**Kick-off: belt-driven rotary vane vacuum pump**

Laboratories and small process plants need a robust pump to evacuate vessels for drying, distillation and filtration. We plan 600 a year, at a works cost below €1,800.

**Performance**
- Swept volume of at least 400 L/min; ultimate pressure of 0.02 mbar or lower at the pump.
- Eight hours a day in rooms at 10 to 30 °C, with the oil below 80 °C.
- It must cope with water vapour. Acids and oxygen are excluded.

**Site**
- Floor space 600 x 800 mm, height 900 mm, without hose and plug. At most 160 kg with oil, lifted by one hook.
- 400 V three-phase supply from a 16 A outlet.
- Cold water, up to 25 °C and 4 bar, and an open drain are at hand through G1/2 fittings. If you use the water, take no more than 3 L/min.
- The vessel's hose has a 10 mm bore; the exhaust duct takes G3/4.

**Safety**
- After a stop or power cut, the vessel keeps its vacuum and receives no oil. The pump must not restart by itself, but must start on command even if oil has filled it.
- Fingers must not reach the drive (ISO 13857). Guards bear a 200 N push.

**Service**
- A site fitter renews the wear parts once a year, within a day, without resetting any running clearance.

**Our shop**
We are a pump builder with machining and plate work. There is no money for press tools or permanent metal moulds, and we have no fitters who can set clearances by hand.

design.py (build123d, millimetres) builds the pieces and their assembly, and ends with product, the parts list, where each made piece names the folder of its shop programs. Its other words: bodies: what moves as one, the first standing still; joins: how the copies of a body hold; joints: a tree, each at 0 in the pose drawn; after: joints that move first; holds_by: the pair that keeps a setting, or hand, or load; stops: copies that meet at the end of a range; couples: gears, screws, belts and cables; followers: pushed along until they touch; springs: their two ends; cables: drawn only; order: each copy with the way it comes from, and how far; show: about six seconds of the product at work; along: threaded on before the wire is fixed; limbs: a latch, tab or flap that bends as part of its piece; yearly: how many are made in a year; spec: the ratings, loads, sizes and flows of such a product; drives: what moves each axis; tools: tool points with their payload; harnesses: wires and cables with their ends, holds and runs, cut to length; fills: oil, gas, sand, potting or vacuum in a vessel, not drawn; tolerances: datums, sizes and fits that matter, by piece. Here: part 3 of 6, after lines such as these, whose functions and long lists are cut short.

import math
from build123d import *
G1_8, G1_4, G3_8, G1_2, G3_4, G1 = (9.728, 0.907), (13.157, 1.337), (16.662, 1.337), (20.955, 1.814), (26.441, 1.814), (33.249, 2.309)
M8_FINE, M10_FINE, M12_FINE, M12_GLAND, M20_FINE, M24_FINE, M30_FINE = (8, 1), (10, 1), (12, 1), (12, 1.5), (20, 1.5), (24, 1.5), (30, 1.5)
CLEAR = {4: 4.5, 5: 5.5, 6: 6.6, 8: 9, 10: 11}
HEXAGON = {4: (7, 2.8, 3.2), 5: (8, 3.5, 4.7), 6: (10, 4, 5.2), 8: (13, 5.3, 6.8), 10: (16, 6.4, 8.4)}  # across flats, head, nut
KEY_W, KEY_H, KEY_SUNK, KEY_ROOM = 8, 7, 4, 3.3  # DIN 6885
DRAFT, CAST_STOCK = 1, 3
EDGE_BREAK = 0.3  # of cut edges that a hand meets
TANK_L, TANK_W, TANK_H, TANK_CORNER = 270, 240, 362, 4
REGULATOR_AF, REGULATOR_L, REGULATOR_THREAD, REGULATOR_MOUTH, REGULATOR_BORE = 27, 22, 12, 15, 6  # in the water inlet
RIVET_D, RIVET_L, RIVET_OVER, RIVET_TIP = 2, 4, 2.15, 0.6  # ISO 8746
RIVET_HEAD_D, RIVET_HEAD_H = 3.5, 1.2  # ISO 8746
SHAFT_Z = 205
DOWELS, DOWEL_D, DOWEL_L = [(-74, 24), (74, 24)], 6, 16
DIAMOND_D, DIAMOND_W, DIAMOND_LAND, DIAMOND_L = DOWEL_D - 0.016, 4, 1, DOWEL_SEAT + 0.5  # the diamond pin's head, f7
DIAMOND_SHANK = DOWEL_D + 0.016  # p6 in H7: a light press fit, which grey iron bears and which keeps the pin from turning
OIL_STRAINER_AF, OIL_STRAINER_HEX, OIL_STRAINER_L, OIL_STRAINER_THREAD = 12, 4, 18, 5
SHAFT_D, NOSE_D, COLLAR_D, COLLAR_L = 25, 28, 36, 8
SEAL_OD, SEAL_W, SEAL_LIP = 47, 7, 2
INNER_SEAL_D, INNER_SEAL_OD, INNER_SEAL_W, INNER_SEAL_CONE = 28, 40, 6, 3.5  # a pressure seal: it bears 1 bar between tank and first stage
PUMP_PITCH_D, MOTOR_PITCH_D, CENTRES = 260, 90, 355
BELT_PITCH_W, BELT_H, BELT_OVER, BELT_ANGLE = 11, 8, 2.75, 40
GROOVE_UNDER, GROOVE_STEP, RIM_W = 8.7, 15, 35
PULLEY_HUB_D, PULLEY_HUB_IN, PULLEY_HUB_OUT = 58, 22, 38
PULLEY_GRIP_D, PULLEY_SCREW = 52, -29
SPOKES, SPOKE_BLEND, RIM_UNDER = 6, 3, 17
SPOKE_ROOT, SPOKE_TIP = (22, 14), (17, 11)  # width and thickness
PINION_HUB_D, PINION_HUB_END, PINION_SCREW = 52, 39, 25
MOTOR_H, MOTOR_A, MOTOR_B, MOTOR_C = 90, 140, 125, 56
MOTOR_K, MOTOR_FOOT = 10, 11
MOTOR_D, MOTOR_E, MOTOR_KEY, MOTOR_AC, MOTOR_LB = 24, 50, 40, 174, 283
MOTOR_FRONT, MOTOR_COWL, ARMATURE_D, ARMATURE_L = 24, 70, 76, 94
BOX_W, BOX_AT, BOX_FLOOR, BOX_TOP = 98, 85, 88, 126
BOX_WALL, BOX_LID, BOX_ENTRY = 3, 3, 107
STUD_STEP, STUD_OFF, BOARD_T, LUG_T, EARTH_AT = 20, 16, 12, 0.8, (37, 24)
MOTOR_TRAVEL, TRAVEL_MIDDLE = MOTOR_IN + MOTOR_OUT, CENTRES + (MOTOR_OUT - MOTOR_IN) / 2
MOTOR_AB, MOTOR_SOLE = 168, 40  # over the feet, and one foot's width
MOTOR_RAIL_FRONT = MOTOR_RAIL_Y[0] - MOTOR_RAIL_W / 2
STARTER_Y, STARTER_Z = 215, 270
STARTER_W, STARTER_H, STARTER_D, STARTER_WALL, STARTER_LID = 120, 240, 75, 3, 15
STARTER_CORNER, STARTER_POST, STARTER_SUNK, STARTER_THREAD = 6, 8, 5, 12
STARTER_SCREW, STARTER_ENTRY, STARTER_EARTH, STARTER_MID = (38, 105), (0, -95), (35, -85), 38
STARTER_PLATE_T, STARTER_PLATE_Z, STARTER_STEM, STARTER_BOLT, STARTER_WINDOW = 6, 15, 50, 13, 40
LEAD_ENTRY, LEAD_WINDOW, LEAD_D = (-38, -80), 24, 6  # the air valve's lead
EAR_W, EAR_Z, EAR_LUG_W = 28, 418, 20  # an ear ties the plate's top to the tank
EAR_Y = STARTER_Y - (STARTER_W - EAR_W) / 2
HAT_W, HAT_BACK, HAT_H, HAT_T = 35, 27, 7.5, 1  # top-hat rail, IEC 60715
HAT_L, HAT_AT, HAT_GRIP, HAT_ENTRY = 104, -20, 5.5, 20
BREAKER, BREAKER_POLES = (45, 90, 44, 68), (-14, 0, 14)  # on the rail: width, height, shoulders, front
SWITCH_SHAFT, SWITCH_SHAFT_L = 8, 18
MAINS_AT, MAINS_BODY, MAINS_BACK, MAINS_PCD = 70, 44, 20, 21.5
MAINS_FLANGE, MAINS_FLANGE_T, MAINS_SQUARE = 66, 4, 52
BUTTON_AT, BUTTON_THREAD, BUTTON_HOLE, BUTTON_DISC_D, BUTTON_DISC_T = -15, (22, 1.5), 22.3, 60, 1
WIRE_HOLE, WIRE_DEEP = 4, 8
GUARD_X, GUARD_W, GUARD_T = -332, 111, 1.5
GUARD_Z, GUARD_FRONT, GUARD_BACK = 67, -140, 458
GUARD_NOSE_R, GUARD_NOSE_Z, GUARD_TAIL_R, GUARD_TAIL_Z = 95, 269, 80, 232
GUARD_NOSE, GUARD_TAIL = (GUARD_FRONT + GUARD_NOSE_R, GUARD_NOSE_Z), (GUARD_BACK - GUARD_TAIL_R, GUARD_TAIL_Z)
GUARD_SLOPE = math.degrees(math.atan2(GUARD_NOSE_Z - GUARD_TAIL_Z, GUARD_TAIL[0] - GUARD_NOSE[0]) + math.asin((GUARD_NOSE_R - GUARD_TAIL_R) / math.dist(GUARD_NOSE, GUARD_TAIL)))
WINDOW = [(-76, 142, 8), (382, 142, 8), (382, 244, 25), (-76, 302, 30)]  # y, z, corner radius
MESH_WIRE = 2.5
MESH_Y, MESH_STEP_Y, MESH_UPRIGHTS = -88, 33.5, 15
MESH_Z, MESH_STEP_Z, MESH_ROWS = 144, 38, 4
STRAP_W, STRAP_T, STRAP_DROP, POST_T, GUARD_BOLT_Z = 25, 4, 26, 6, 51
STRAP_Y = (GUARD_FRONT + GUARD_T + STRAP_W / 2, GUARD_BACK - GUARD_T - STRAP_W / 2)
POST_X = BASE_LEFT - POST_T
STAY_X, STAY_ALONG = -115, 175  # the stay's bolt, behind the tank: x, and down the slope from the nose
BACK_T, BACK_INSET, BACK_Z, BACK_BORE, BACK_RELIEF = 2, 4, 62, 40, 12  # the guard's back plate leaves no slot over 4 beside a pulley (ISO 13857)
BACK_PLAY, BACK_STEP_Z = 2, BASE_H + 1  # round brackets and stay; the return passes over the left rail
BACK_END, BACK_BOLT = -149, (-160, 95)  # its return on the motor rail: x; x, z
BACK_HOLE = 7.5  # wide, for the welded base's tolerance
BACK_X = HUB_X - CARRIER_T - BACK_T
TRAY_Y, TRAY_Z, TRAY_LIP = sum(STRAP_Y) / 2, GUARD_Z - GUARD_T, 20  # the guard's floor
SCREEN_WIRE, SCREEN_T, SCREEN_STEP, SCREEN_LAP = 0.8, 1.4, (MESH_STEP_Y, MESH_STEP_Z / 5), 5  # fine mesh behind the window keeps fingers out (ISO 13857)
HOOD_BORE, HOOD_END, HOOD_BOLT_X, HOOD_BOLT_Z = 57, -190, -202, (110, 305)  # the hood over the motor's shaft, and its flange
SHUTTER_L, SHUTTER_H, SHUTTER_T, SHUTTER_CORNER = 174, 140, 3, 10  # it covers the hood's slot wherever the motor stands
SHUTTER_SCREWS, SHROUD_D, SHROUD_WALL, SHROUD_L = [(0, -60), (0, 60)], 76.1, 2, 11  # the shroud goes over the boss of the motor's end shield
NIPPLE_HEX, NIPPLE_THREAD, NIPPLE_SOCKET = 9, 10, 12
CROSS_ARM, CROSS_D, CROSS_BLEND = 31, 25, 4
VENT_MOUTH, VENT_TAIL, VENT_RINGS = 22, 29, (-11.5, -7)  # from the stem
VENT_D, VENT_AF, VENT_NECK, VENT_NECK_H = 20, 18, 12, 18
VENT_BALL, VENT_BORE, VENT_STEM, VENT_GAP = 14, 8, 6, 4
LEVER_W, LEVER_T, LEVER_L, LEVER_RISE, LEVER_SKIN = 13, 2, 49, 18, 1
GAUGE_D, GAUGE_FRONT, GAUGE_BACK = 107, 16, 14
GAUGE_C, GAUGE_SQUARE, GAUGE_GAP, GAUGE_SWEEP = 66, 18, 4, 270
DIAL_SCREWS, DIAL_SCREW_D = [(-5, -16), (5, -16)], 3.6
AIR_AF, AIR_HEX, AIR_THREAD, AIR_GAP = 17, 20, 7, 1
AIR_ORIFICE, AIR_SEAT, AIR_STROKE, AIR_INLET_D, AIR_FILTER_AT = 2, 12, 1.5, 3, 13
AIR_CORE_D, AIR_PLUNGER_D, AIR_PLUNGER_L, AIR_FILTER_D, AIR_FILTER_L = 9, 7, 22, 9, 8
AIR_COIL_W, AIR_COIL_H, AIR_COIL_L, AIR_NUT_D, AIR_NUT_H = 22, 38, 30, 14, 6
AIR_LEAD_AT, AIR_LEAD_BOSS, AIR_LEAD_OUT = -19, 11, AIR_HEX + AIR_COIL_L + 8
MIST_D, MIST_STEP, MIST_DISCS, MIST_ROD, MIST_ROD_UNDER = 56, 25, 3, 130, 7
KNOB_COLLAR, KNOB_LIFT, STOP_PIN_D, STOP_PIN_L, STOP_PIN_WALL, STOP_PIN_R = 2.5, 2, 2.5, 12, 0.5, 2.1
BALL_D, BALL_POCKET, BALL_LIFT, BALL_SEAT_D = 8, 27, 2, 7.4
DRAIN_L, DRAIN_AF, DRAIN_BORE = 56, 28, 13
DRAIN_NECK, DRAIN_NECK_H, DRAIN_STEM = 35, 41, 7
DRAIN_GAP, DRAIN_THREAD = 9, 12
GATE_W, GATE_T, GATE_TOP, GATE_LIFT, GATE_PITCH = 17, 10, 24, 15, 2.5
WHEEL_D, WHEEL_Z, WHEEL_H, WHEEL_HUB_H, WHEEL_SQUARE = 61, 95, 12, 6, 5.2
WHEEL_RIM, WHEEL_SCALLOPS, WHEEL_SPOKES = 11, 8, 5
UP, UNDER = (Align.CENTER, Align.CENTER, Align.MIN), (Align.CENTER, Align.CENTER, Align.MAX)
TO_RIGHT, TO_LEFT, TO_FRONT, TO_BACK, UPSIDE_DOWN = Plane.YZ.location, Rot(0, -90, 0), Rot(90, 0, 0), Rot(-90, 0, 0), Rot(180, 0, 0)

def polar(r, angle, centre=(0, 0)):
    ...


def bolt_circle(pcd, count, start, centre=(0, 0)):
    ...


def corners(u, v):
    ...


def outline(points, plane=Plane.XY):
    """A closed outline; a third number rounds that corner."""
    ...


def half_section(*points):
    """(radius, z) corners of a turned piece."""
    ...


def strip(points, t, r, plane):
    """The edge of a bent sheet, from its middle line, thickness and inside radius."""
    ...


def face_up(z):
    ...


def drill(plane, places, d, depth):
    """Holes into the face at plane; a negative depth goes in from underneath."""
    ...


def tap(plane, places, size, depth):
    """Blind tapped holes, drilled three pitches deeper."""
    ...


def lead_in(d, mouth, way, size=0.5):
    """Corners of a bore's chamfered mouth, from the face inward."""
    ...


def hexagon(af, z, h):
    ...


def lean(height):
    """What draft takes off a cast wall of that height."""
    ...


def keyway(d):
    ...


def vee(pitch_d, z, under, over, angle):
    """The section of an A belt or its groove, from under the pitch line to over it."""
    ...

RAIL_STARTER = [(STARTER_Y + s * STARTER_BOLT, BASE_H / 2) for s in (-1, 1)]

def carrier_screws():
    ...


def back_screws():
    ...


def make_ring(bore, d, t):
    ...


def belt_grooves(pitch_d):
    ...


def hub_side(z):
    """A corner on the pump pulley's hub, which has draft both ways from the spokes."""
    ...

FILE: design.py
def make_pulley_casting():  # oval spokes, blended into hub and rim
    r, inner, w = PUMP_PITCH_D / 2 + BELT_OVER + CAST_STOCK, PUMP_PITCH_D / 2 - RIM_UNDER, RIM_W / 2 + CAST_STOCK
    hub, slope = PULLEY_HUB_D / 2, lean(w)
    with BuildPart(mode=Mode.PRIVATE) as spoke:
        for at, wide, thick in ((hub - 2 * SPOKE_BLEND, *SPOKE_ROOT), (inner + SPOKE_BLEND, *SPOKE_TIP)):
            with BuildSketch(Plane.YZ.offset(at)):
                Ellipse(wide / 2, thick / 2)
        loft()
    with BuildPart() as casting:
        revolve(half_section((inner - 3 * slope, -w), (r + slope, -w), (r - slope, w), (inner + 3 * slope, w)), Axis.Z)
        revolve(half_section((0, -w), (hub + slope, -w), (hub - slope, w), (0, w)), Axis.Z)
        with PolarLocations(0, SPOKES, 180 / SPOKES):
            add(spoke.part)
        fillet(casting.edges(Select.NEW).filter_by(GeomType.BSPLINE), SPOKE_BLEND)
        split(bisect_by=Plane.XY)
        mirror(about=Plane.XY)
        for end in (PULLEY_HUB_IN + CAST_STOCK, -PULLEY_HUB_OUT - CAST_STOCK):
            revolve(half_section((0, math.copysign(w, end)), hub_side(math.copysign(w, end)), hub_side(end), (0, end)), Axis.Z)
    return casting.part


def make_pump_pulley():  # spoked; it is also the flywheel
    r, hub, w, grip, out = PUMP_PITCH_D / 2 + BELT_OVER, PULLEY_HUB_D / 2, RIM_W / 2, PULLEY_GRIP_D / 2, -PULLEY_HUB_OUT
    with BuildPart() as pulley:
        add(make_pulley_casting())
        revolve(half_section((grip - 1, out), (grip, out + 1), (grip, -w), (r - 0.5, -w), (r, 0.5 - w), (r, w - 0.5), (r - 0.5, w), (hub, w), (hub, PULLEY_HUB_IN),
                             *lead_in(NOSE_D, PULLEY_HUB_IN, -1, 0.2), *lead_in(NOSE_D, out, 1)[::-1]), Axis.Z, mode=Mode.INTERSECT)
        for groove in belt_grooves(PUMP_PITCH_D):
            revolve(half_section(*groove), Axis.Z, mode=Mode.SUBTRACT)
        extrude(keyway(NOSE_D), PULLEY_HUB_OUT, both=True, mode=Mode.SUBTRACT)
        drill(Plane.XZ, [(0, PULLEY_SCREW)], 8, hub)
    return pulley.part


def make_motor_pulley():
    r, hub, w, end = MOTOR_PITCH_D / 2 + BELT_OVER, PINION_HUB_D / 2, RIM_W / 2, PINION_HUB_END
    with BuildPart() as pulley:
        revolve(half_section((r - 0.5, -w), (r, 0.5 - w), (r, w - 0.5), (r - 0.5, w), (hub, w, 3), (hub, end - 1), (hub - 1, end),
                             *lead_in(MOTOR_D, end, -1), *lead_in(MOTOR_D, -w, 1)[::-1]), Axis.Z)
        for groove in belt_grooves(MOTOR_PITCH_D):
            revolve(half_section(*groove), Axis.Z, mode=Mode.SUBTRACT)
        extrude(keyway(MOTOR_D), end, both=True, mode=Mode.SUBTRACT)
        drill(Plane.XZ, [(0, PINION_SCREW)], 8, hub + 1)
    return pulley.part


def guard_edge(inset, foot=GUARD_Z):
    """The guard's outline from its front foot over the top to its rear foot."""
    nose, tail, turn = GUARD_NOSE, GUARD_TAIL, 90 - GUARD_SLOPE
    r1, r2 = GUARD_NOSE_R - inset, GUARD_TAIL_R - inset
    with BuildSketch() as sketch:
        with BuildLine():
            Polyline(polar(r1, 180, nose), (GUARD_FRONT + inset, foot), (GUARD_BACK - inset, foot), polar(r2, 0, tail))
            CenterArc(tail, r2, 0, turn)
            Line(polar(r2, turn, tail), polar(r1, turn, nose))
            CenterArc(nose, r1, turn, 180 - turn)
        make_face()
    return sketch.sketch


def make_guard_face():
    with BuildPart() as face:
        extrude(guard_edge(0), GUARD_T, dir=(0, 0, 1))
        extrude(outline(WINDOW), GUARD_T, dir=(0, 0, 1), mode=Mode.SUBTRACT)
    return face.part


def make_guard_rim():
    with BuildPart() as rim:
        extrude(guard_edge(0), GUARD_W - GUARD_T, dir=(0, 0, 1))
        extrude(guard_edge(GUARD_T), GUARD_W, dir=(0, 0, 1), mode=Mode.SUBTRACT)
        chamfer(rim.edges().group_by(Axis.Z)[-1], EDGE_BREAK)  # the free edge; the other is welded
    return rim.part


def tray_line():
    x, z = GUARD_T / 2, GUARD_T / 2
    return [(x, TRAY_LIP), (x, z), (GUARD_W - GUARD_T, z)]


def make_guard_floor():  # spans from bracket to bracket, and comes off with the guard
    with BuildPart() as floor:
        extrude(strip(tray_line(), GUARD_T, GUARD_T, Plane.XZ), STRAP_Y[1] - TRAY_Y, both=True)
    return floor.part


BACK_BEND, HOOD_BEND = MOTOR_RAIL_FRONT - 2 * BACK_T, MOTOR_RAIL_FRONT + 2 * BACK_T
HOOD_BOLTS = [(HOOD_BOLT_X, z) for z in HOOD_BOLT_Z]


def guard_notches():
    """Room in back and hood for the brackets and the stay, about the pump shaft."""
    wide = STRAP_W + 2 * BACK_PLAY
    with BuildSketch() as sketch:
        with Locations(*[(y, GUARD_Z + STRAP_T + BACK_PLAY - SHAFT_Z) for y in STRAP_Y]):
            Rectangle(wide, STRAP_DROP, align=(Align.CENTER, Align.MAX))
        with Locations(Pos(AT_STAY.position.Y, AT_STAY.position.Z - SHAFT_Z) * Rot(0, 0, -GUARD_SLOPE)):
            Rectangle(wide, 2 * BACK_PLAY)
    return sketch.sketch


def back_plate():
    """The guard's back about the pump shaft, as far as its bend; its skirt hangs past the floor's edge."""
    with BuildSketch() as sketch:
        with Locations((0, -SHAFT_Z)):
            add(guard_edge(BACK_INSET, BACK_Z))
        with Locations((BACK_BEND, BACK_Z - SHAFT_Z)):
            Rectangle(GUARD_BACK - GUARD_FRONT, TANK_H, align=(Align.MAX, Align.MIN), mode=Mode.INTERSECT)
            Rectangle(BACK_T, BACK_STEP_Z - BACK_Z, align=(Align.MAX, Align.MIN), mode=Mode.SUBTRACT)
        add(guard_notches(), mode=Mode.SUBTRACT)
        Circle(BACK_BORE / 2, mode=Mode.SUBTRACT)
        with Locations(*carrier_screws()):
            Circle(BACK_RELIEF / 2, mode=Mode.SUBTRACT)
        with Locations(*back_screws()):
            Circle(CLEAR[5] / 2, mode=Mode.SUBTRACT)
    return sketch.sketch


def bend_span(plate, side):
    """Lower and upper end of the bend at a plate's rear (1) or front (-1) edge."""
    return sorted(corner.Y for corner in plate.vertices().group_by(Axis.X)[-(side > 0)])


def on_flange(bolts):
    return [(z - SHAFT_Z, x - BACK_X) for x, z in bolts]


def make_flanged_plate(plate, side, end):
    """The flanges of back and hood meet in the plane of the motor rail's front."""
    y, (low, high) = MOTOR_RAIL_FRONT - side * BACK_T / 2, bend_span(plate, side)
    with BuildPart() as sheet:
        extrude(strip([(y - 4 * side * BACK_T, BACK_T / 2), (y, BACK_T / 2), (y, end - BACK_X)], BACK_T, BACK_T, Plane.XZ.offset(-low)), high - low, dir=(0, 1, 0))
        split(bisect_by=Plane((MOTOR_RAIL_FRONT - 2 * side * BACK_T, 0, 0), z_dir=(side, 0, 0)))
        extrude(plate, BACK_T, dir=(0, 0, 1))
    return sheet.part


def make_guard_back():  # shuts the spokes off from the pump's side
    with BuildPart() as back:
        add(make_flanged_plate(back_plate(), 1, BACK_END))
        drill(Plane.YZ.offset(MOTOR_RAIL_FRONT), on_flange([BACK_BOLT, *HOOD_BOLTS]), BACK_HOLE, BACK_T)
    return back.part


def hood_plate():
    """It laps over the edges of rim and floor; the motor's shaft and the shutter's screws slide in its slots."""
    with BuildSketch() as sketch:
        with Locations((0, -SHAFT_Z)):
            add(guard_edge(0, BACK_Z))
        with Locations((HOOD_BEND, BACK_Z - SHAFT_Z)):
            Rectangle(GUARD_BACK, TANK_H, align=Align.MIN, mode=Mode.INTERSECT)
        add(guard_notches(), mode=Mode.SUBTRACT)
        with Locations((TRAVEL_MIDDLE, 0)):
            SlotCenterToCenter(MOTOR_TRAVEL, HOOD_BORE, mode=Mode.SUBTRACT)
            with Locations(*SHUTTER_SCREWS):
                SlotCenterToCenter(MOTOR_TRAVEL, CLEAR[5], mode=Mode.SUBTRACT)
    return sketch.sketch


def make_guard_hood():  # shuts the motor pulley off from the motor's side
    with BuildPart() as hood:
        add(make_flanged_plate(hood_plate(), -1, HOOD_END))
        drill(Plane.YZ.offset(MOTOR_RAIL_FRONT), on_flange(HOOD_BOLTS), BACK_HOLE, -BACK_T)
    return hood.part


def make_hood_shutter():
    with BuildPart() as shutter:
        with BuildSketch():
            RectangleRounded(SHUTTER_L, SHUTTER_H, SHUTTER_CORNER)
        extrude(amount=SHUTTER_T)
        Hole(HOOD_BORE / 2)
        drill(face_up(SHUTTER_T), SHUTTER_SCREWS, 5, SHUTTER_T)
    return shutter.part


def make_hub_shroud():  # shuts the motor pulley's hub in
    return make_ring(SHROUD_D - 2 * SHROUD_WALL, SHROUD_D, SHROUD_L)


def bracket_line():
    return [(GUARD_X + GUARD_T + STRAP_T - POST_X, STRAP_T / 2), (-STRAP_T / 2, STRAP_T / 2), (-STRAP_T / 2, -STRAP_DROP)]


def make_guard_bracket():
    with BuildPart() as bracket:
        extrude(strip(bracket_line(), STRAP_T, STRAP_T, Plane.XZ), STRAP_W / 2, both=True)
        drill(Plane.YZ, [(0, GUARD_BOLT_Z - GUARD_Z)], CLEAR[6], STRAP_T)
    return bracket.part


AT_STAY = Pos(STAY_X, *GUARD_NOSE) * Rot(-GUARD_SLOPE, 0, 0) * Pos(0, STAY_ALONG, GUARD_NOSE_R - GUARD_T - STRAP_T)


def make_guard_stay():  # ties the guard's top to the tank, so that a hand on it does not bend the brackets
    with BuildPart() as stay:
        with Locations((STRAP_W / 2, 0)):
            Box(STAY_X + STRAP_W / 2 - GUARD_X - GUARD_T, STRAP_W, STRAP_T, align=(Align.MAX, Align.CENTER, Align.MIN))
        drill(face_up(STRAP_T), [(0, 0)], BACK_HOLE, STRAP_T)
    return stay.part


def lug_root(z):
    """Where the stay's lug meets the tank's back wall."""
    slope = math.radians(GUARD_SLOPE)
    return (TANK_W / 2 - AT_STAY.position.Y) / math.cos(slope) - z * math.tan(slope)


def make_stay_lug():
    with BuildPart() as lug:
        extrude(outline([(lug_root(-POST_T), -POST_T), (STRAP_W / 2, -POST_T), (STRAP_W / 2, 0), (lug_root(0), 0)], Plane.YZ), STRAP_W / 2, both=True)
        drill(Plane.XY, [(0, 0)], 6, POST_T)
    return lug.part


STARTER_SCREWS = corners(*STARTER_SCREW)
STARTER_TAPS = [*STARTER_SCREWS, STARTER_EARTH]


def make_starter_plate():
    side, top, ear = STARTER_W / 2, STARTER_H / 2, EAR_Z + EAR_LUG_W / 2 - STARTER_Z
    half = [(STARTER_STEM / 2, STARTER_PLATE_Z - STARTER_Z, STARTER_CORNER), (STARTER_STEM / 2, -top, 15), (side, -top, STARTER_CORNER)]
    head = [(u, v, STARTER_CORNER) for u, v in ((side, top), (EAR_W - side, top), (EAR_W - side, ear), (-side, ear))]
    face = face_up(STARTER_PLATE_T)
    with BuildPart() as plate:
        extrude(outline(half + head + [(-u, v, r) for u, v, r in reversed(half)]), STARTER_PLATE_T)
        drill(face, [(y - STARTER_Y, z - STARTER_Z) for y, z in RAIL_STARTER], CLEAR[8], STARTER_PLATE_T)
        drill(face, [(EAR_Y - STARTER_Y, EAR_Z - STARTER_Z)], BACK_HOLE, STARTER_PLATE_T)
        drill(face, [STARTER_ENTRY], STARTER_WINDOW, STARTER_PLATE_T)  # the motor cable's gland stands in it
        drill(face, [LEAD_ENTRY], LEAD_WINDOW, STARTER_PLATE_T)
        drill(face, STARTER_TAPS, 5, STARTER_PLATE_T)
    return plate.part


def make_starter_lug():
    with BuildPart() as lug:
        with Locations((EAR_W / 2, 0)):
            Box(EAR_Y + (EAR_W - TANK_W) / 2, EAR_LUG_W, POST_T, align=(Align.MAX, Align.CENTER, Align.MAX))
        drill(Plane.XY, [(0, 0)], 6, POST_T)
    return lug.part


# ---------------------------------------------------------------- bought: fasteners, bearings, seals


def shank(d, length):
    return half_section((0, 0), (d / 2, 0), (d / 2, 0.6 - length), (d / 2 - 0.6, -length), (0, -length))


def make_bolt(d, length):  # ISO 4017
    with BuildPart() as bolt:
        add(hexagon(HEXAGON[d][0], 0, HEXAGON[d][1]))
        revolve(shank(d, length), Axis.Z)
    return bolt.part


def make_cap_screw(d, length):  # ISO 4762
    with BuildPart() as screw:
        Cylinder(0.75 * d + 0.5, d, align=UP)
        chamfer(screw.edges().group_by(Axis.Z)[-1], 0.08 * d)
        revolve(shank(d, length), Axis.Z)
        with BuildSketch(face_up(d)):
            RegularPolygon((d - 1) / 2, 6, major_radius=False)
        extrude(amount=-0.55 * d, mode=Mode.SUBTRACT)
    return screw.part


def make_set_screw(d, length):  # ISO 4026
    with BuildPart() as screw:
        revolve(shank(d, length), Axis.Z)
        with BuildSketch():
            RegularPolygon(d / 4, 6, major_radius=False)
        extrude(amount=-0.55 * d, mode=Mode.SUBTRACT)
    return screw.part

def make_nut(d):  # ISO 4032
    with BuildPart() as nut:
        add(hexagon(HEXAGON[d][0], 0, HEXAGON[d][2]))
        Hole(d / 2)
    return nut.part


def make_mist_rod():
    with BuildPart() as rod:
        revolve(shank(6, MIST_ROD), Axis.Z)
    return rod.part


def make_pin(d, length):  # ISO 2338
    with BuildPart() as pin:
        Cylinder(d / 2, length, align=UP)
        chamfer(pin.edges().filter_by(GeomType.CIRCLE), d / 10)
    return pin.part


def make_diamond_pin():  # its round shank is pressed in, and its relieved head enters the next casting
    r, side, land = DIAMOND_D / 2, DIAMOND_W / 2, DIAMOND_LAND / 2
    diamond = outline([(side, 0), (land, r), (-land, r), (-side, 0), (-land, -r), (land, -r)])
    with BuildPart() as pin:
        add(make_pin(DIAMOND_SHANK, DOWEL_L))
        with BuildSketch(face_up(DOWEL_L)) as head:
            Circle(r)
            add(diamond, mode=Mode.INTERSECT)
        split(bisect_by=face_up(DOWEL_L - DIAMOND_L), keep=Keep.BOTTOM)
        extrude(head.sketch, DIAMOND_L, dir=(0, 0, -1))
        add(make_pin(DIAMOND_SHANK, DOWEL_L), mode=Mode.INTERSECT)
    return pin.part


def make_stop_pin():  # ISO 8752
    with BuildPart() as pin:
        add(make_pin(STOP_PIN_D, STOP_PIN_L))
        Hole(STOP_PIN_D / 2 - STOP_PIN_WALL)
        Box(0.2, STOP_PIN_D, STOP_PIN_L, align=(Align.CENTER, Align.MAX, Align.MIN), mode=Mode.SUBTRACT)
    return pin.part


def make_drive_rivet():  # a ridge stands up on both sides of each groove
    r, ridge, groove = RIVET_D / 2, 0.14, 0.4
    with BuildPart() as rivet:
        with BuildSketch():
            Circle(r)
            for side in (-17, 17):
                with PolarLocations(RIVET_OVER / 2 - ridge, 3, start_angle=side - 90):
                    Circle(ridge)
            with PolarLocations(r, 3, start_angle=-90):
                Rectangle(groove, groove, rotation=45, mode=Mode.SUBTRACT)
        extrude(amount=RIVET_TIP - RIVET_L)
        with Locations((0, 0, -RIVET_L)):
            Cone(0.75 * r, 0.98 * r, RIVET_TIP, align=UP)
        with BuildSketch(Plane.XZ):
            with BuildLine():
                TangentArc((0, RIVET_HEAD_H), (RIVET_HEAD_D / 2, 0), tangent=(1, 0))
                Polyline((RIVET_HEAD_D / 2, 0), (0, 0), (0, RIVET_HEAD_H))
            make_face()
        revolve(axis=Axis.Z)
    return rivet.part


def make_key(length):
    with BuildPart() as key:
        with BuildSketch():
            SlotOverall(length, KEY_W)
        extrude(amount=KEY_H)
        chamfer(key.faces().sort_by(Axis.Z)[0].edges() + key.faces().sort_by(Axis.Z)[-1].edges(), 0.3)
    return key.part


def make_circlip(groove, t, width, lug, gap):
    inner, across = groove / 2, gap / 2 + 2
    with BuildPart() as ring:
        with BuildSketch():
            with Locations((0, 0.2 * width)):
                Circle(inner + 0.8 * width)
            with Locations((-across, -0.6 * inner), (across, -0.6 * inner)):
                Rectangle(4, inner + lug, align=(Align.CENTER, Align.MAX))
            Circle(inner + lug, mode=Mode.INTERSECT)
            Circle(inner, mode=Mode.SUBTRACT)
            Rectangle(gap, inner + 2 * lug, align=(Align.CENTER, Align.MAX), mode=Mode.SUBTRACT)
        extrude(amount=t)
        drill(face_up(t), [(s * across, -math.sqrt((inner + lug - 2) ** 2 - across**2)) for s in (-1, 1)], 2, t)
    return ring.part


def make_inner_ring(bore, split, d, width):
    return make_ring(bore, split, width)


def make_outer_ring(bore, split, d, width):
    return make_ring(split + 0.6, d, width)


def make_shaft_seal(bore, d):  # DIN 3760
    r, w = bore / 2, SEAL_W
    ring = [(0.93, 0), (1, 0.1), (1, 0.9), (0.93, 1), (0.76, 1), (0.72, 0.95), (0.72, 0.28)]
    lip = [(0.3, 0.28), (0.25, 0.42), (0.3, 0.56), (0.3, 0.76), (0.36, 0.8), (0.36, 0.88), (0.3, 0.95), (0.23, 0.95), (0, 0.72), (0.205, 0.28), (0.22, 0)]
    with BuildPart() as seal:
        revolve(half_section(*[(r + a * (d / 2 - r), b * w) for a, b in ring], *[(r + a * w, b * w) for a, b in lip]), Axis.Z)
    return seal.part


def make_pressure_seal():  # a short, stiff lip, backed by a steel cup that reaches nearly to the shaft
    r, rim, w = INNER_SEAL_D / 2, INNER_SEAL_OD / 2, INNER_SEAL_W
    cup = [(rim - 0.4, 0), (rim, 0.6), (rim, w - 0.6), (rim - 0.4, w), (rim - 1.8, w), (rim - 1.8, 2.5)]
    lip = [(r + 2.6, 2.5), (r + 2.6, 4.8), (r + 1.2, 4.8), (r, 3.6), (r + 0.6, 2), (r + 0.6, 0)]
    with BuildPart() as seal:
        revolve(half_section(*cup, *lip), Axis.Z)
    return seal.part


def make_o_ring(bore, cord):
    with BuildPart() as ring:
        Torus((bore + cord) / 2, cord / 2)
    return ring.part


def make_check_ball():
    with BuildPart() as ball:
        Sphere(BALL_D / 2)
    return ball.part


def make_belt():
    slope = math.degrees(math.asin((PUMP_PITCH_D - MOTOR_PITCH_D) / 2 / CENTRES))
    a, b = polar(PUMP_PITCH_D / 2, 90 - slope), polar(MOTOR_PITCH_D / 2, 90 - slope, (CENTRES, 0))
    with BuildPart() as belt:
        with BuildLine() as pitch_line:
            Line(a, b)
            ThreePointArc(b, (CENTRES + MOTOR_PITCH_D / 2, 0), (b[0], -b[1]))
            Line((b[0], -b[1]), (a[0], -a[1]))
            ThreePointArc((a[0], -a[1]), (-PUMP_PITCH_D / 2, 0), a)
        sweep(outline(vee(0, 0, BELT_H - BELT_OVER, BELT_OVER, BELT_ANGLE), Plane((*a, 0), (*polar(1, 90 - slope), 0), (*polar(1, -slope), 0))), path=pitch_line.wire())
    return belt.part


def make_guard_mesh():
    low, high, long = WINDOW[0][1] - 8, WINDOW[3][1] + 2, (MESH_UPRIGHTS - 1) * MESH_STEP_Y + 16
    with BuildPart() as mesh:
        with Locations(*[Pos(MESH_Y + k * MESH_STEP_Y, low, MESH_WIRE / 2) * TO_BACK for k in range(MESH_UPRIGHTS)]):
            Cylinder(MESH_WIRE / 2, high - low, align=UP)
        with Locations(*[Pos(MESH_Y - 6, MESH_Z + k * MESH_STEP_Z, 1.2 * MESH_WIRE) * TO_RIGHT for k in range(MESH_ROWS)]):
            Cylinder(MESH_WIRE / 2, long, align=UP)
    return mesh.part


def make_screen(width, height):
    """Fine mesh for an opening of that size; its wires sink a little into each other at the welds."""
    long, high, r = width + 2 * SCREEN_LAP, height + 2 * SCREEN_LAP, SCREEN_WIRE / 2
    with BuildPart() as screen:
        with Locations((0, 0, SCREEN_T - r)), GridLocations(0, SCREEN_STEP[1], 1, math.ceil(high / SCREEN_STEP[1])):
            Cylinder(r, long, rotation=(0, 90, 0))
        with Locations((0, 0, r)), GridLocations(SCREEN_STEP[0], 0, math.ceil(long / SCREEN_STEP[0]), 1):
            Cylinder(r, high, rotation=(90, 0, 0))
    return screen.part


# ---------------------------------------------------------------- bought: fittings, valves, gauge


def make_fill_plug():  # DIN 910
    with BuildPart() as plug:
        revolve(half_section((0, -14), (11, -14), (12, -13), (12, 0), (14.5, 0), (14.5, 3.5), (14, 4), (0, 4)), Axis.Z)
        add(hexagon(22, 2, 11))
    return plug.part


def make_oil_strainer():  # M8 x 1; without the gauze over its windows
    r, cage = OIL_STRAINER_AF / 2 - 0.5, OIL_STRAINER_L - OIL_STRAINER_HEX
    with BuildPart() as strainer:
        add(hexagon(OIL_STRAINER_AF, 0, OIL_STRAINER_HEX))
        revolve(shank(M8_FINE[0], OIL_STRAINER_THREAD), Axis.Z)
        Cylinder(r, OIL_STRAINER_L, align=UP)
        drill(face_up(OIL_STRAINER_L - 1), [(0, 0)], r, OIL_STRAINER_L + OIL_STRAINER_THREAD)
        for plane in (Plane.XZ, Plane.YZ):
            with BuildSketch(plane):
                with Locations((0, OIL_STRAINER_HEX + cage / 2)):
                    SlotOverall(cage - 3, r - 1, rotation=90)
            extrude(amount=r, both=True, mode=Mode.SUBTRACT)
    return strainer.part


def make_flow_regulator():  # G1/2 at both ends; without the rubber ring in its bore, which narrows as the pressure rises
    with BuildPart() as regulator:
        add(hexagon(REGULATOR_AF, 0, REGULATOR_L))
        revolve(shank(G1_2[0], REGULATOR_THREAD), Axis.Z)
        Hole(REGULATOR_BORE / 2)
        drill(face_up(REGULATOR_L), [(0, 0)], G1_2[0], REGULATOR_MOUTH)
    return regulator.part


def make_sight_glass_body():  # G3/4
    with BuildPart() as body:
        add(hexagon(34, 0, 8))
        revolve(shank(G3_4[0], 12), Axis.Z)
        Hole(9.5)
        revolve(half_section((0, 1), (11, 1), (11, 7.5), (12, 7.5), (13.5, 6.5), (14.5, 6.5), (15, 8), (0, 8)), Axis.Z, mode=Mode.SUBTRACT)  # the pane's seat, in a sunk bezel
    return body.part


def make_sight_glass_pane():
    with BuildPart() as pane:
        with Locations((0, 0, 1.5)):
            Cylinder(11, 5, align=UP)
    return pane.part


def make_sight_glass_reflector():
    with BuildPart() as reflector:
        with Locations((0, 0, 1)):
            Cylinder(11, 0.5, align=UP)
        drill(face_up(2), bolt_circle(15, 6, 0), 4.5, 2)
        drill(face_up(2), [(0, 0)], 2.5, 2)
    return reflector.part


def make_hex_nipple(af, thread, length, bore):
    """G3/8 below its hexagon, and the given thread above."""
    r, top = thread[0] / 2, NIPPLE_HEX + length
    with BuildPart() as nipple:
        add(hexagon(af, 0, NIPPLE_HEX))
        revolve(shank(G3_8[0], NIPPLE_THREAD), Axis.Z)
        revolve(half_section((0, 1), (r, 1), (r, top - 0.6), (r - 0.6, top), (0, top)), Axis.Z)
        Hole(bore / 2)
    return nipple.part


def make_cross():  # G3/8
    r = CROSS_D / 2
    with BuildPart() as cross:
        with BuildSketch(Plane.XZ) as plan:
            Rectangle(2 * CROSS_ARM, CROSS_D)
            Rectangle(CROSS_D, 2 * CROSS_ARM)
            fillet(plan.vertices().sort_by_distance((0, 0, 0))[:4], CROSS_BLEND)
        extrude(amount=r, both=True)
        fillet([e for face in cross.faces().filter_by(Axis.Y) for e in face.edges() if max(abs(e.center().X), abs(e.center().Z)) < CROSS_ARM - 1], r - 0.25)
        for k in range(4):
            mouth = Plane(Rot(0, 90 * k, 0)).offset(CROSS_ARM)
            drill(mouth, [(0, 0)], G3_8[0], NIPPLE_SOCKET)
            drill(mouth, [(0, 0)], 15 - k % 2, CROSS_ARM)
    return cross.part


def make_vent_body():  # G1/4
    r = VENT_D / 2
    rings = [corner for x in VENT_RINGS for corner in ((x - 1, r), (x, r + 0.6), (x + 1, r))]
    with BuildPart() as body:
        revolve(outline([(-14, 0), (-14, r), *rings, (11, r), (11, r - 0.6), (12, r - 0.6), (12, r - 0.2), (VENT_TAIL, r - 0.2, 1), (VENT_TAIL, 0)]), Axis.X)
        with Locations(TO_RIGHT):
            add(hexagon(VENT_AF, -VENT_MOUTH, 9), rotation=(0, 0, 30))
        Cylinder(VENT_NECK / 2, VENT_NECK_H, align=UP)
        drill(Plane.YZ.offset(VENT_TAIL), [(0, 0)], VENT_BORE, VENT_MOUTH + VENT_TAIL)
        for side, end in ((-1, VENT_MOUTH), (1, VENT_TAIL)):
            drill(Plane.YZ.offset(side * end), [(0, 0)], G1_4[0], side * (NIPPLE_THREAD + 1))
        Sphere(VENT_BALL / 2 + 0.05, mode=Mode.SUBTRACT)
        drill(face_up(VENT_NECK_H), [(0, 0)], VENT_STEM + 0.1, VENT_NECK_H)
    return body.part


def make_vent_ball():
    with BuildPart() as ball:
        Sphere(VENT_BALL / 2)
        Cylinder(VENT_STEM / 2, VENT_NECK_H + 8, align=UP)
        drill(Plane.XZ.offset(VENT_BALL), [(0, 0)], VENT_BORE, 2 * VENT_BALL)
        add(hexagon(10, VENT_NECK_H + LEVER_T, 5))
    return ball.part


def lever_blade(start, skin=0):
    """The cranked lever from y = start to its round tip, with a skin of that thickness."""
    low, half, tip = VENT_NECK_H + LEVER_T / 2, LEVER_W / 2 + skin, -LEVER_L - skin
    with BuildPart() as blade:
        extrude(strip([(VENT_NECK, low), (-11, low), (-24, low + LEVER_RISE), (tip - 1, low + LEVER_RISE)], LEVER_T + 2 * skin, 4 - skin, Plane.YZ), LEVER_W, both=True)
        extrude(outline([(-half, start), (-half, tip, half - 1), (half, tip, half - 1), (half, start)]), 2 * (low + LEVER_RISE), dir=(0, 0, 1), mode=Mode.INTERSECT)
    return blade.part


def make_vent_lever():
    with BuildPart() as lever:
        add(lever_blade(VENT_NECK / 2 + 0.5))
        with Locations((0, VENT_NECK / 2 + 0.5, VENT_NECK_H + LEVER_T)):
            Box(LEVER_W / 2, LEVER_T, 7, align=(Align.CENTER, Align.MIN, Align.MAX))  # the stop tab
        Hole(VENT_STEM / 2)
    return lever.part


def make_vent_grip():  # a dipped sleeve
    with BuildPart() as grip:
        add(lever_blade(-15, LEVER_SKIN))
        add(lever_blade(0), mode=Mode.SUBTRACT)
    return grip.part


def make_air_valve_body():  # G1/8, goes in with sealing tape
    with BuildPart() as body:
        add(hexagon(AIR_AF, 0, AIR_HEX))
        revolve(shank(G1_8[0], AIR_THREAD), Axis.Z)
        Cylinder(AIR_CORE_D / 2, AIR_HEX + AIR_COIL_L + AIR_NUT_H, align=UP)
        drill(face_up(AIR_SEAT), [(0, 0)], AIR_ORIFICE, AIR_SEAT + AIR_THREAD)
        drill(face_up(AIR_SEAT), [(0, 0)], AIR_PLUNGER_D + 0.2, -AIR_STROKE - AIR_PLUNGER_L)
        drill(Plane.XZ.offset(-AIR_AF / 2), [(0, AIR_FILTER_AT)], AIR_INLET_D, AIR_INLET_D - AIR_AF / 2)
    return body.part


def make_air_valve_plunger():
    with BuildPart() as plunger:
        with Locations((0, 0, AIR_SEAT + AIR_STROKE)):
            Cylinder(AIR_PLUNGER_D / 2, AIR_PLUNGER_L, align=UP)
    return plunger.part


def make_air_valve_filter():  # sintered bronze
    with BuildPart() as cap:
        Cone(AIR_FILTER_D / 2, AIR_FILTER_D / 2 - 1, AIR_FILTER_L, align=UP)
        drill(Plane.XY, [(0, 0)], AIR_INLET_D + 1, 1.5 - AIR_FILTER_L)
    return cap.part


def make_air_valve_coil():
    with BuildPart() as coil:
        with BuildSketch(face_up(AIR_HEX)):
            with Locations((0, (AIR_COIL_W - AIR_COIL_H) / 2)):
                RectangleRounded(AIR_COIL_W, AIR_COIL_H, 3)
            Circle(AIR_CORE_D / 2, mode=Mode.SUBTRACT)
        extrude(amount=AIR_COIL_L)
        with Locations((0, AIR_LEAD_AT, AIR_LEAD_OUT)):
            Cylinder(AIR_LEAD_BOSS / 2, AIR_COIL_L, align=UNDER)
    return coil.part


def make_gauge_stem():  # G3/8; the gauge's pieces lie about the dial's axis, z
    foot = Plane((0, -GAUGE_C, 0), (1, 0, 0), (0, 1, 0))
    with BuildPart() as stem:
        with Locations(foot):
            Box(GAUGE_SQUARE, GAUGE_SQUARE, GAUGE_C, align=UP)
            Cylinder(G3_8[0] / 2, GAUGE_GAP + NIPPLE_THREAD, align=UNDER)
        Cylinder(GAUGE_D / 2 - 1.5, 2 * GAUGE_SQUARE, mode=Mode.SUBTRACT)
        drill(foot, [(0, 0)], 3, GAUGE_GAP + NIPPLE_THREAD)
    return stem.part


def make_gauge_case():  # without its clear window
    r, f = GAUGE_D / 2, GAUGE_FRONT
    with BuildPart() as case:
        revolve(half_section((0, -GAUGE_BACK), (r - 1.5, -GAUGE_BACK, 2), (r - 1.5, f - 7), (r, f - 7), (r, f, 2), (r - 3.5, f), (r - 3.5, f - 6), (0, f - 6)), Axis.Z)
    return case.part


def make_gauge_dial():
    start = 90 - GAUGE_SWEEP / 2
    with BuildPart() as dial:
        with BuildSketch(face_up(GAUGE_FRONT - 6)):
            Circle(GAUGE_D / 2 - 3.6)
            for k in range(39):  # 0 to 760 mmHg
                with PolarLocations(32, 1, start + GAUGE_SWEEP * k / 38):
                    Rectangle(*((5, 0.9) if k % 5 == 0 or k == 38 else (2.5, 0.4)), align=(Align.MIN, Align.CENTER), mode=Mode.SUBTRACT)
            for k in range(31):  # 0 to 30 inHg
                with PolarLocations(31, 1, start + GAUGE_SWEEP * k / 30):
                    Rectangle(*((3.5, 0.6) if k % 5 == 0 else (2, 0.3)), align=(Align.MAX, Align.CENTER), mode=Mode.SUBTRACT)
            with Locations(*DIAL_SCREWS):
                Circle(DIAL_SCREW_D / 2, mode=Mode.SUBTRACT)
        extrude(amount=0.5)
    return dial.part


def make_gauge_dial_screw():  # its head alone
    with BuildPart() as head:
        revolve(half_section((0, 0), (DIAL_SCREW_D / 2, 0), (DIAL_SCREW_D / 2, 1.5, 0.6), (0, 1.5)), Axis.Z)
        with Locations((0, 0, 1)):
            Box(DIAL_SCREW_D, 0.5, 0.5, align=UP, mode=Mode.SUBTRACT)
    return head.part


def make_gauge_pointer():
    with BuildPart() as pointer:
        with BuildSketch(face_up(GAUGE_FRONT - 5.3)):
            Circle(4)
            Polygon((-13, -4.5), (-6, -1.5), (36, -0.5), (36, 0.5), (-6, 1.5), (-13, 4.5), align=None, rotation=90 - GAUGE_SWEEP / 2)
        extrude(amount=0.5)
    return pointer.part


def gate_outline(width, top):
    with BuildSketch(Plane.XZ) as sketch:
        Circle(width / 2)
        Rectangle(width, top, align=(Align.CENTER, Align.MIN))
    return sketch.sketch


def make_drain_body():  # G1/2
    half, r = DRAIN_L / 2, DRAIN_NECK / 2
    with BuildPart() as body:
        with Locations(TO_FRONT):
            Cylinder(DRAIN_AF / 2 - 0.5, DRAIN_L - 4)
            add(hexagon(DRAIN_AF, -half, 12), rotation=(0, 0, 30))
            add(hexagon(DRAIN_AF, half - 12, 12), rotation=(0, 0, 30))
        extrude(gate_outline(DRAIN_AF + 1, 24), 9.5, both=True)
        revolve(half_section((0, 12), (r - 6, 12), (r, 24), (r, DRAIN_NECK_H - 3), (0, DRAIN_NECK_H - 3)), Axis.Z)
        drill(Plane.XZ.offset(half), [(0, 0)], DRAIN_BORE, DRAIN_L)
        for side in (-1, 1):
            drill(Plane.XZ.offset(side * half), [(0, 0)], G1_2[0], side * (DRAIN_THREAD + 1))
            chamfer(body.edges().filter_by(GeomType.CIRCLE).sort_by_distance((0, -side * half, 0))[0], 1)
        extrude(gate_outline(GATE_W, DRAIN_NECK_H), GATE_T / 2, both=True, mode=Mode.SUBTRACT)
    return body.part


def make_drain_bonnet():
    low = DRAIN_NECK_H - 3
    with BuildPart() as bonnet:
        revolve(half_section((0, low), (DRAIN_NECK / 2, low), (DRAIN_NECK / 2, DRAIN_NECK_H, 1), (9, DRAIN_NECK_H), (9, 62), (0, 62)), Axis.Z)
        add(hexagon(20, DRAIN_NECK_H - 2, 14))
        add(hexagon(19, 60, 11))  # the gland nut
        Hole(DRAIN_STEM / 2 + 0.05)
        with Locations((0, 0, GATE_TOP + GATE_LIFT)):
            Box(GATE_W, GATE_T, 5, align=UNDER, mode=Mode.SUBTRACT)
        drill(face_up(47.05), [(0, 0)], 12, 3.1)  # holds the stem's collar
    return bonnet.part


def make_drain_gate():
    with BuildPart() as gate:
        extrude(gate_outline(GATE_W - 0.1, GATE_TOP), GATE_T / 2 - 0.05, both=True)
        drill(face_up(GATE_TOP), [(0, 0)], DRAIN_STEM, GATE_TOP + 4)
    return gate.part


def make_drain_stem():
    r, top = DRAIN_STEM / 2, WHEEL_Z + WHEEL_H
    with BuildPart() as stem:
        revolve(half_section((0, 12), (r, 12), (r, 44), (5.5, 44), (5.5, 47), (r, 47), (r, WHEEL_Z), (2.5, WHEEL_Z), (2.5, top + 1), (0, top + 1)), Axis.Z)
        with Locations((0, 0, WHEEL_Z)):
            Box(WHEEL_SQUARE, WHEEL_SQUARE, WHEEL_HUB_H, align=UP)  # the square that drives it
    return stem.part


def make_drain_wheel():
    r, inner = WHEEL_D / 2, WHEEL_D / 2 - WHEEL_RIM
    with BuildPart() as wheel:
        revolve(half_section((inner, 0, 1), (r, 0, 2.5), (r, WHEEL_H, 7), (inner, WHEEL_H, 3)), Axis.Z)
        drill(face_up(WHEEL_H), bolt_circle(WHEEL_D + 20, WHEEL_SCALLOPS, 180 / WHEEL_SCALLOPS), 24, WHEEL_H)  # finger grips
        Cylinder(8, WHEEL_HUB_H, align=UP)
        with BuildSketch(face_up(WHEEL_HUB_H)):
            with PolarLocations(r / 2, WHEEL_SPOKES, 90):
                Rectangle(inner - 2, 6)
        extrude(amount=-4)
        Box(WHEEL_SQUARE, WHEEL_SQUARE, WHEEL_HUB_H, align=UP, mode=Mode.SUBTRACT)
    return wheel.part


# ---------------------------------------------------------------- bought: motor and starter
# The motor's pieces lie about its axis, z, which runs from the shaft's shoulder to the cowl; y is up.

STUDS = [(BOX_AT + k * STUD_STEP, STUD_OFF) for k in (-1, 0, 1)]
BOX_SCREWS = [(BOX_AT + i * (BOX_W / 2 - 5), j * (BOX_W / 2 - 5)) for i in (-1, 1) for j in (-1, 1)]
COWL_SCREWS = [Plane((*polar(MOTOR_AC / 2, a), MOTOR_LB - MOTOR_COWL + 6), (0, 0, 1), (*polar(1, a), 0)) for a in (0, 90, 180)]
ARMATURE_AT = (MOTOR_FRONT + MOTOR_LB - MOTOR_COWL) / 2


def box_level(y):
    return Plane((0, y, 0), (0, 0, 1), (0, 1, 0))


def make_motor_housing():
    r, back, feet = MOTOR_AC / 2, MOTOR_LB - MOTOR_COWL, MOTOR_C + MOTOR_B / 2
    entry = Plane((-BOX_W / 2, BOX_ENTRY, BOX_AT), (0, 1, 0), (-1, 0, 0))
    with BuildPart() as housing:
        revolve(half_section((0, 1), (35, 1), (35, 9), (r - 7, 9, 8), (r - 7, MOTOR_FRONT), (r - 4, MOTOR_FRONT), (r - 4, 40), (r - 11, 40), (r - 11, back), (r - 12, back), (r - 12, back + 12), (0, back + 12)), Axis.Z)
        with BuildSketch(face_up(MOTOR_FRONT)):
            with PolarLocations(r - 8, 23, -20, 220, endpoint=True):
                Rectangle(16, 3)
        extrude(amount=back - MOTOR_FRONT)  # cooling fins
        with BuildSketch(face_up(back)):
            with PolarLocations(0, 2, 0, 180):
                Rectangle(MOTOR_AC, 14)
            Circle(r - 4, mode=Mode.INTERSECT)
        extrude(amount=12)  # lugs that carry the cowl
        for side in (-1, 1):
            with Locations((side * (MOTOR_AB - MOTOR_SOLE) / 2, -MOTOR_H, feet)):
                Box(MOTOR_SOLE, MOTOR_FOOT, MOTOR_B + 3 * MOTOR_K, align=(Align.CENTER, Align.MIN, Align.CENTER))
            with Locations((side * (MOTOR_A / 2 - 19), -MOTOR_H, feet)):
                Box(14, MOTOR_H / 2, MOTOR_B + 3 * MOTOR_K, align=(Align.CENTER, Align.MIN, Align.CENTER))
        drill(box_level(-MOTOR_H), [(z, s * MOTOR_A / 2) for z in (MOTOR_C, MOTOR_C + MOTOR_B) for s in (-1, 1)], MOTOR_K, -MOTOR_FOOT)
        with BuildSketch(box_level(BOX_TOP)):
            with Locations((BOX_AT, 0)):
                RectangleRounded(BOX_W, BOX_W, 6)
        extrude(amount=55 - BOX_TOP)  # terminal box
        with BuildSketch(box_level(BOX_TOP)):
            with Locations((BOX_AT, 0)):
                RectangleRounded(BOX_W - 2 * BOX_WALL, BOX_W - 2 * BOX_WALL, 17)
        extrude(amount=BOX_FLOOR - BOX_TOP, mode=Mode.SUBTRACT)
        with Locations(entry):
            Cylinder(15, 5, align=UP)
        drill(entry.offset(5), [(0, 0)], M20_FINE[0], 5 + BOX_WALL)
        tap(box_level(BOX_TOP), BOX_SCREWS, 4, 10)
        for seat in COWL_SCREWS:
            tap(seat, [(0, 0)], 4, 14)
        Hole(MOTOR_D / 2 + 0.1)
        with Locations((0, 0, ARMATURE_AT)):
            Cylinder(ARMATURE_D / 2 + 0.5, ARMATURE_L + 6, mode=Mode.SUBTRACT)
    return housing.part


def make_motor_box_lid():
    with BuildPart() as lid:
        with BuildSketch(box_level(BOX_TOP)):
            with Locations((BOX_AT, 0)):
                RectangleRounded(BOX_W + 2, BOX_W + 2, 7)
        extrude(amount=BOX_LID)
        fillet(lid.edges().group_by(Axis.Y)[-1], 1.5)
        drill(box_level(BOX_TOP), BOX_SCREWS, CLEAR[4], -BOX_LID)
    return lid.part


def make_motor_stud():
    with BuildPart() as stud:
        Cylinder(4, 3, align=UNDER)
        Cylinder(2, 7, align=UP)
    return stud.part


def make_motor_terminal_board():
    stud, link = make_motor_stud(), (BOX_AT, STUD_OFF + STUD_STEP)
    with BuildPart() as board:
        with Locations(box_level(BOX_FLOOR)), Locations((BOX_AT, STUD_OFF + STUD_STEP / 2)):
            Box(3 * STUD_STEP - 4, 2 * STUD_STEP - 4, BOARD_T - 3, align=UP)
        with Locations(box_level(BOX_FLOOR + BOARD_T)), Locations(*STUDS), Locations((0, 0), (0, STUD_STEP)):
            add(stud)
        with Locations(box_level(BOX_FLOOR + BOARD_T)), Locations(link):
            Box(2 * STUD_STEP + 10, 10, 1, align=UP)  # the star link
    return board.part


def make_motor_cowl():
    r, start = MOTOR_AC / 2, MOTOR_LB - MOTOR_COWL
    with BuildPart() as cowl:
        revolve(half_section((r - 4, start), (r, start), (r, MOTOR_LB, 9), (0, MOTOR_LB), (0, MOTOR_LB - 2), (r - 4, MOTOR_LB - 2, 6)), Axis.Z)
        with BuildSketch(face_up(MOTOR_LB)):
            for k in range(6, 1, -1):
                Circle(10 * k + 6)
                Circle(10 * k, mode=Mode.SUBTRACT)
            with PolarLocations(0, 3):
                Rectangle(MOTOR_AC, 7, mode=Mode.SUBTRACT)
        extrude(amount=-2, mode=Mode.SUBTRACT)  # air grille
        for seat in COWL_SCREWS:
            drill(seat, [(0, 0)], CLEAR[4], 5)
    return cowl.part


def make_motor_shaft():
    r, fan = MOTOR_D / 2, MOTOR_LB - MOTOR_COWL / 2
    with BuildPart() as shaft:
        revolve(half_section((0, -MOTOR_E), (r - 1, -MOTOR_E), (r, 1 - MOTOR_E), (r, fan), (0, fan)), Axis.Z)
        with Locations((0, r - KEY_SUNK, -MOTOR_E / 2)):
            Box(KEY_W, KEY_H, MOTOR_KEY, align=(Align.CENTER, Align.MIN, Align.CENTER))
        with Locations((0, 0, ARMATURE_AT)):
            Cylinder(ARMATURE_D / 2, ARMATURE_L)
        with Locations((0, 0, fan)):
            Cylinder(17, 28)
            with PolarLocations(38, 7):
                Box(48, 3, 28)
    return shaft.part


def make_cable_gland():  # M20 x 1.5, tightened on the cable
    with BuildPart() as gland:
        revolve(half_section((0, -8), (10, -8), (10, 1), (11.5, 1), (11.5, 27, 6), (0, 27)), Axis.Z)
        add(hexagon(25, 0, 6.5))
        add(hexagon(25, 7.5, 10))
        Hole(4)
        drill(face_up(-8), [(0, 0)], 14, -18)
    return gland.part


def make_lead_gland():  # M12 x 1.5, tightened on the lead
    with BuildPart() as gland:
        revolve(half_section((0, -8), (6, -8), (6, 1), (7, 1), (7, 21, 3), (0, 21)), Axis.Z)
        add(hexagon(15, 0, 5))
        add(hexagon(15, 6, 8))
        Hole(LEAD_D / 2)
        drill(face_up(-8), [(0, 0)], 8, -15)
    return gland.part


STARTER_POSTS = corners(STARTER_W / 2 - STARTER_POST, STARTER_H / 2 - STARTER_POST)
STARTER_GLANDS = [(STARTER_ENTRY, M20_FINE), (LEAD_ENTRY, M12_GLAND)]
MAINS_SCREWS = corners(MAINS_SQUARE / 2, MAINS_SQUARE / 2)
MAINS_PINS = bolt_circle(MAINS_PCD, 4, 90)  # earth, L1, L2, L3
MAINS_WALL = Plane((STARTER_W / 2, MAINS_AT, STARTER_MID), (0, 0, 1), (1, 0, 0))


def starter_room():
    """The hollow of case and lid, with a screw post in each corner."""
    with BuildSketch() as sketch:
        Rectangle(STARTER_W - 2 * STARTER_WALL, STARTER_H - 2 * STARTER_WALL)
        with Locations(*corners(STARTER_W / 2, STARTER_H / 2)):
            RectangleRounded(2 * (STARTER_POST + STARTER_CORNER), 2 * (STARTER_POST + STARTER_CORNER), STARTER_CORNER, mode=Mode.SUBTRACT)
    return sketch.sketch


def make_starter_case():
    with BuildPart() as case:
        with BuildSketch():
            RectangleRounded(STARTER_W, STARTER_H, STARTER_CORNER)
        extrude(amount=STARTER_D)
        extrude(face_up(STARTER_WALL) * starter_room(), STARTER_D, mode=Mode.SUBTRACT)
        for entry, (d, _) in STARTER_GLANDS:
            with Locations(entry):
                Cylinder(d / 2 + 4, 2 * STARTER_WALL, align=UP)
            drill(Plane.XY, [entry], d, -2 * STARTER_WALL)
        drill(Plane.XY, STARTER_TAPS, CLEAR[5], -STARTER_WALL)
        drill(MAINS_WALL, [(0, 0)], MAINS_BODY + 1, STARTER_WALL)
        drill(MAINS_WALL, MAINS_SCREWS, CLEAR[4], STARTER_WALL)
        drill(box_level(STARTER_H / 2), [(STARTER_MID, BUTTON_AT)], BUTTON_HOLE, STARTER_WALL)
        tap(face_up(STARTER_D), STARTER_POSTS, 4, STARTER_THREAD)
    return case.part


def make_starter_lid():
    top = face_up(STARTER_LID)
    with BuildPart() as lid:
        with BuildSketch():
            RectangleRounded(STARTER_W, STARTER_H, STARTER_CORNER)
        extrude(amount=STARTER_LID)
        fillet(lid.edges().group_by(Axis.Z)[-1], 2)
        extrude(starter_room(), STARTER_LID - STARTER_WALL, mode=Mode.SUBTRACT)
        drill(top, [(0, HAT_AT)], SWITCH_SHAFT + 0.1, STARTER_WALL)
        drill(top, STARTER_POSTS, CLEAR[4], STARTER_LID)
        drill(top, STARTER_POSTS, 8, STARTER_SUNK)
    return lid.part


def make_starter_rail():
    half = [(HAT_BACK / 2, -HAT_H), (HAT_BACK / 2, -HAT_T), (HAT_W / 2, -HAT_T), (HAT_W / 2, 0), (HAT_BACK / 2 - HAT_T, 0), (HAT_BACK / 2 - HAT_T, HAT_T - HAT_H)]
    with BuildPart() as rail:
        extrude(outline(half + [(-v, w) for v, w in reversed(half)], Plane.YZ), HAT_L / 2, both=True)
    return rail.part


def make_rail_device(width, height, shoulder, front, poles=()):
    """Its lips take the rail's flanges, whose face lies at z = 0; each pole has a screw terminal above and below."""
    with BuildPart() as device:
        with Locations((0, 0, -HAT_GRIP)):
            Box(width, height, shoulder + HAT_GRIP, align=UP)
        Box(width, height / 2, front, align=UP)
        Box(width, HAT_W - 3, HAT_GRIP, align=UNDER, mode=Mode.SUBTRACT)
        Box(width, HAT_W + 0.2, HAT_T + 0.2, align=UNDER, mode=Mode.SUBTRACT)
        for u in poles:
            for side in (-1, 1):
                drill(box_level(side * height / 2), [(HAT_ENTRY, u)], WIRE_HOLE, side * WIRE_DEEP)
                drill(face_up(shoulder), [(u, side * (height - WIRE_DEEP) / 2)], WIRE_HOLE, WIRE_DEEP)
    return device.part


def make_starter_breaker():
    with BuildPart() as breaker:
        add(make_rail_device(*BREAKER, BREAKER_POLES))
        drill(face_up(BREAKER[3]), [(0, 0)], SWITCH_SHAFT + 0.1, SWITCH_SHAFT)
    return breaker.part
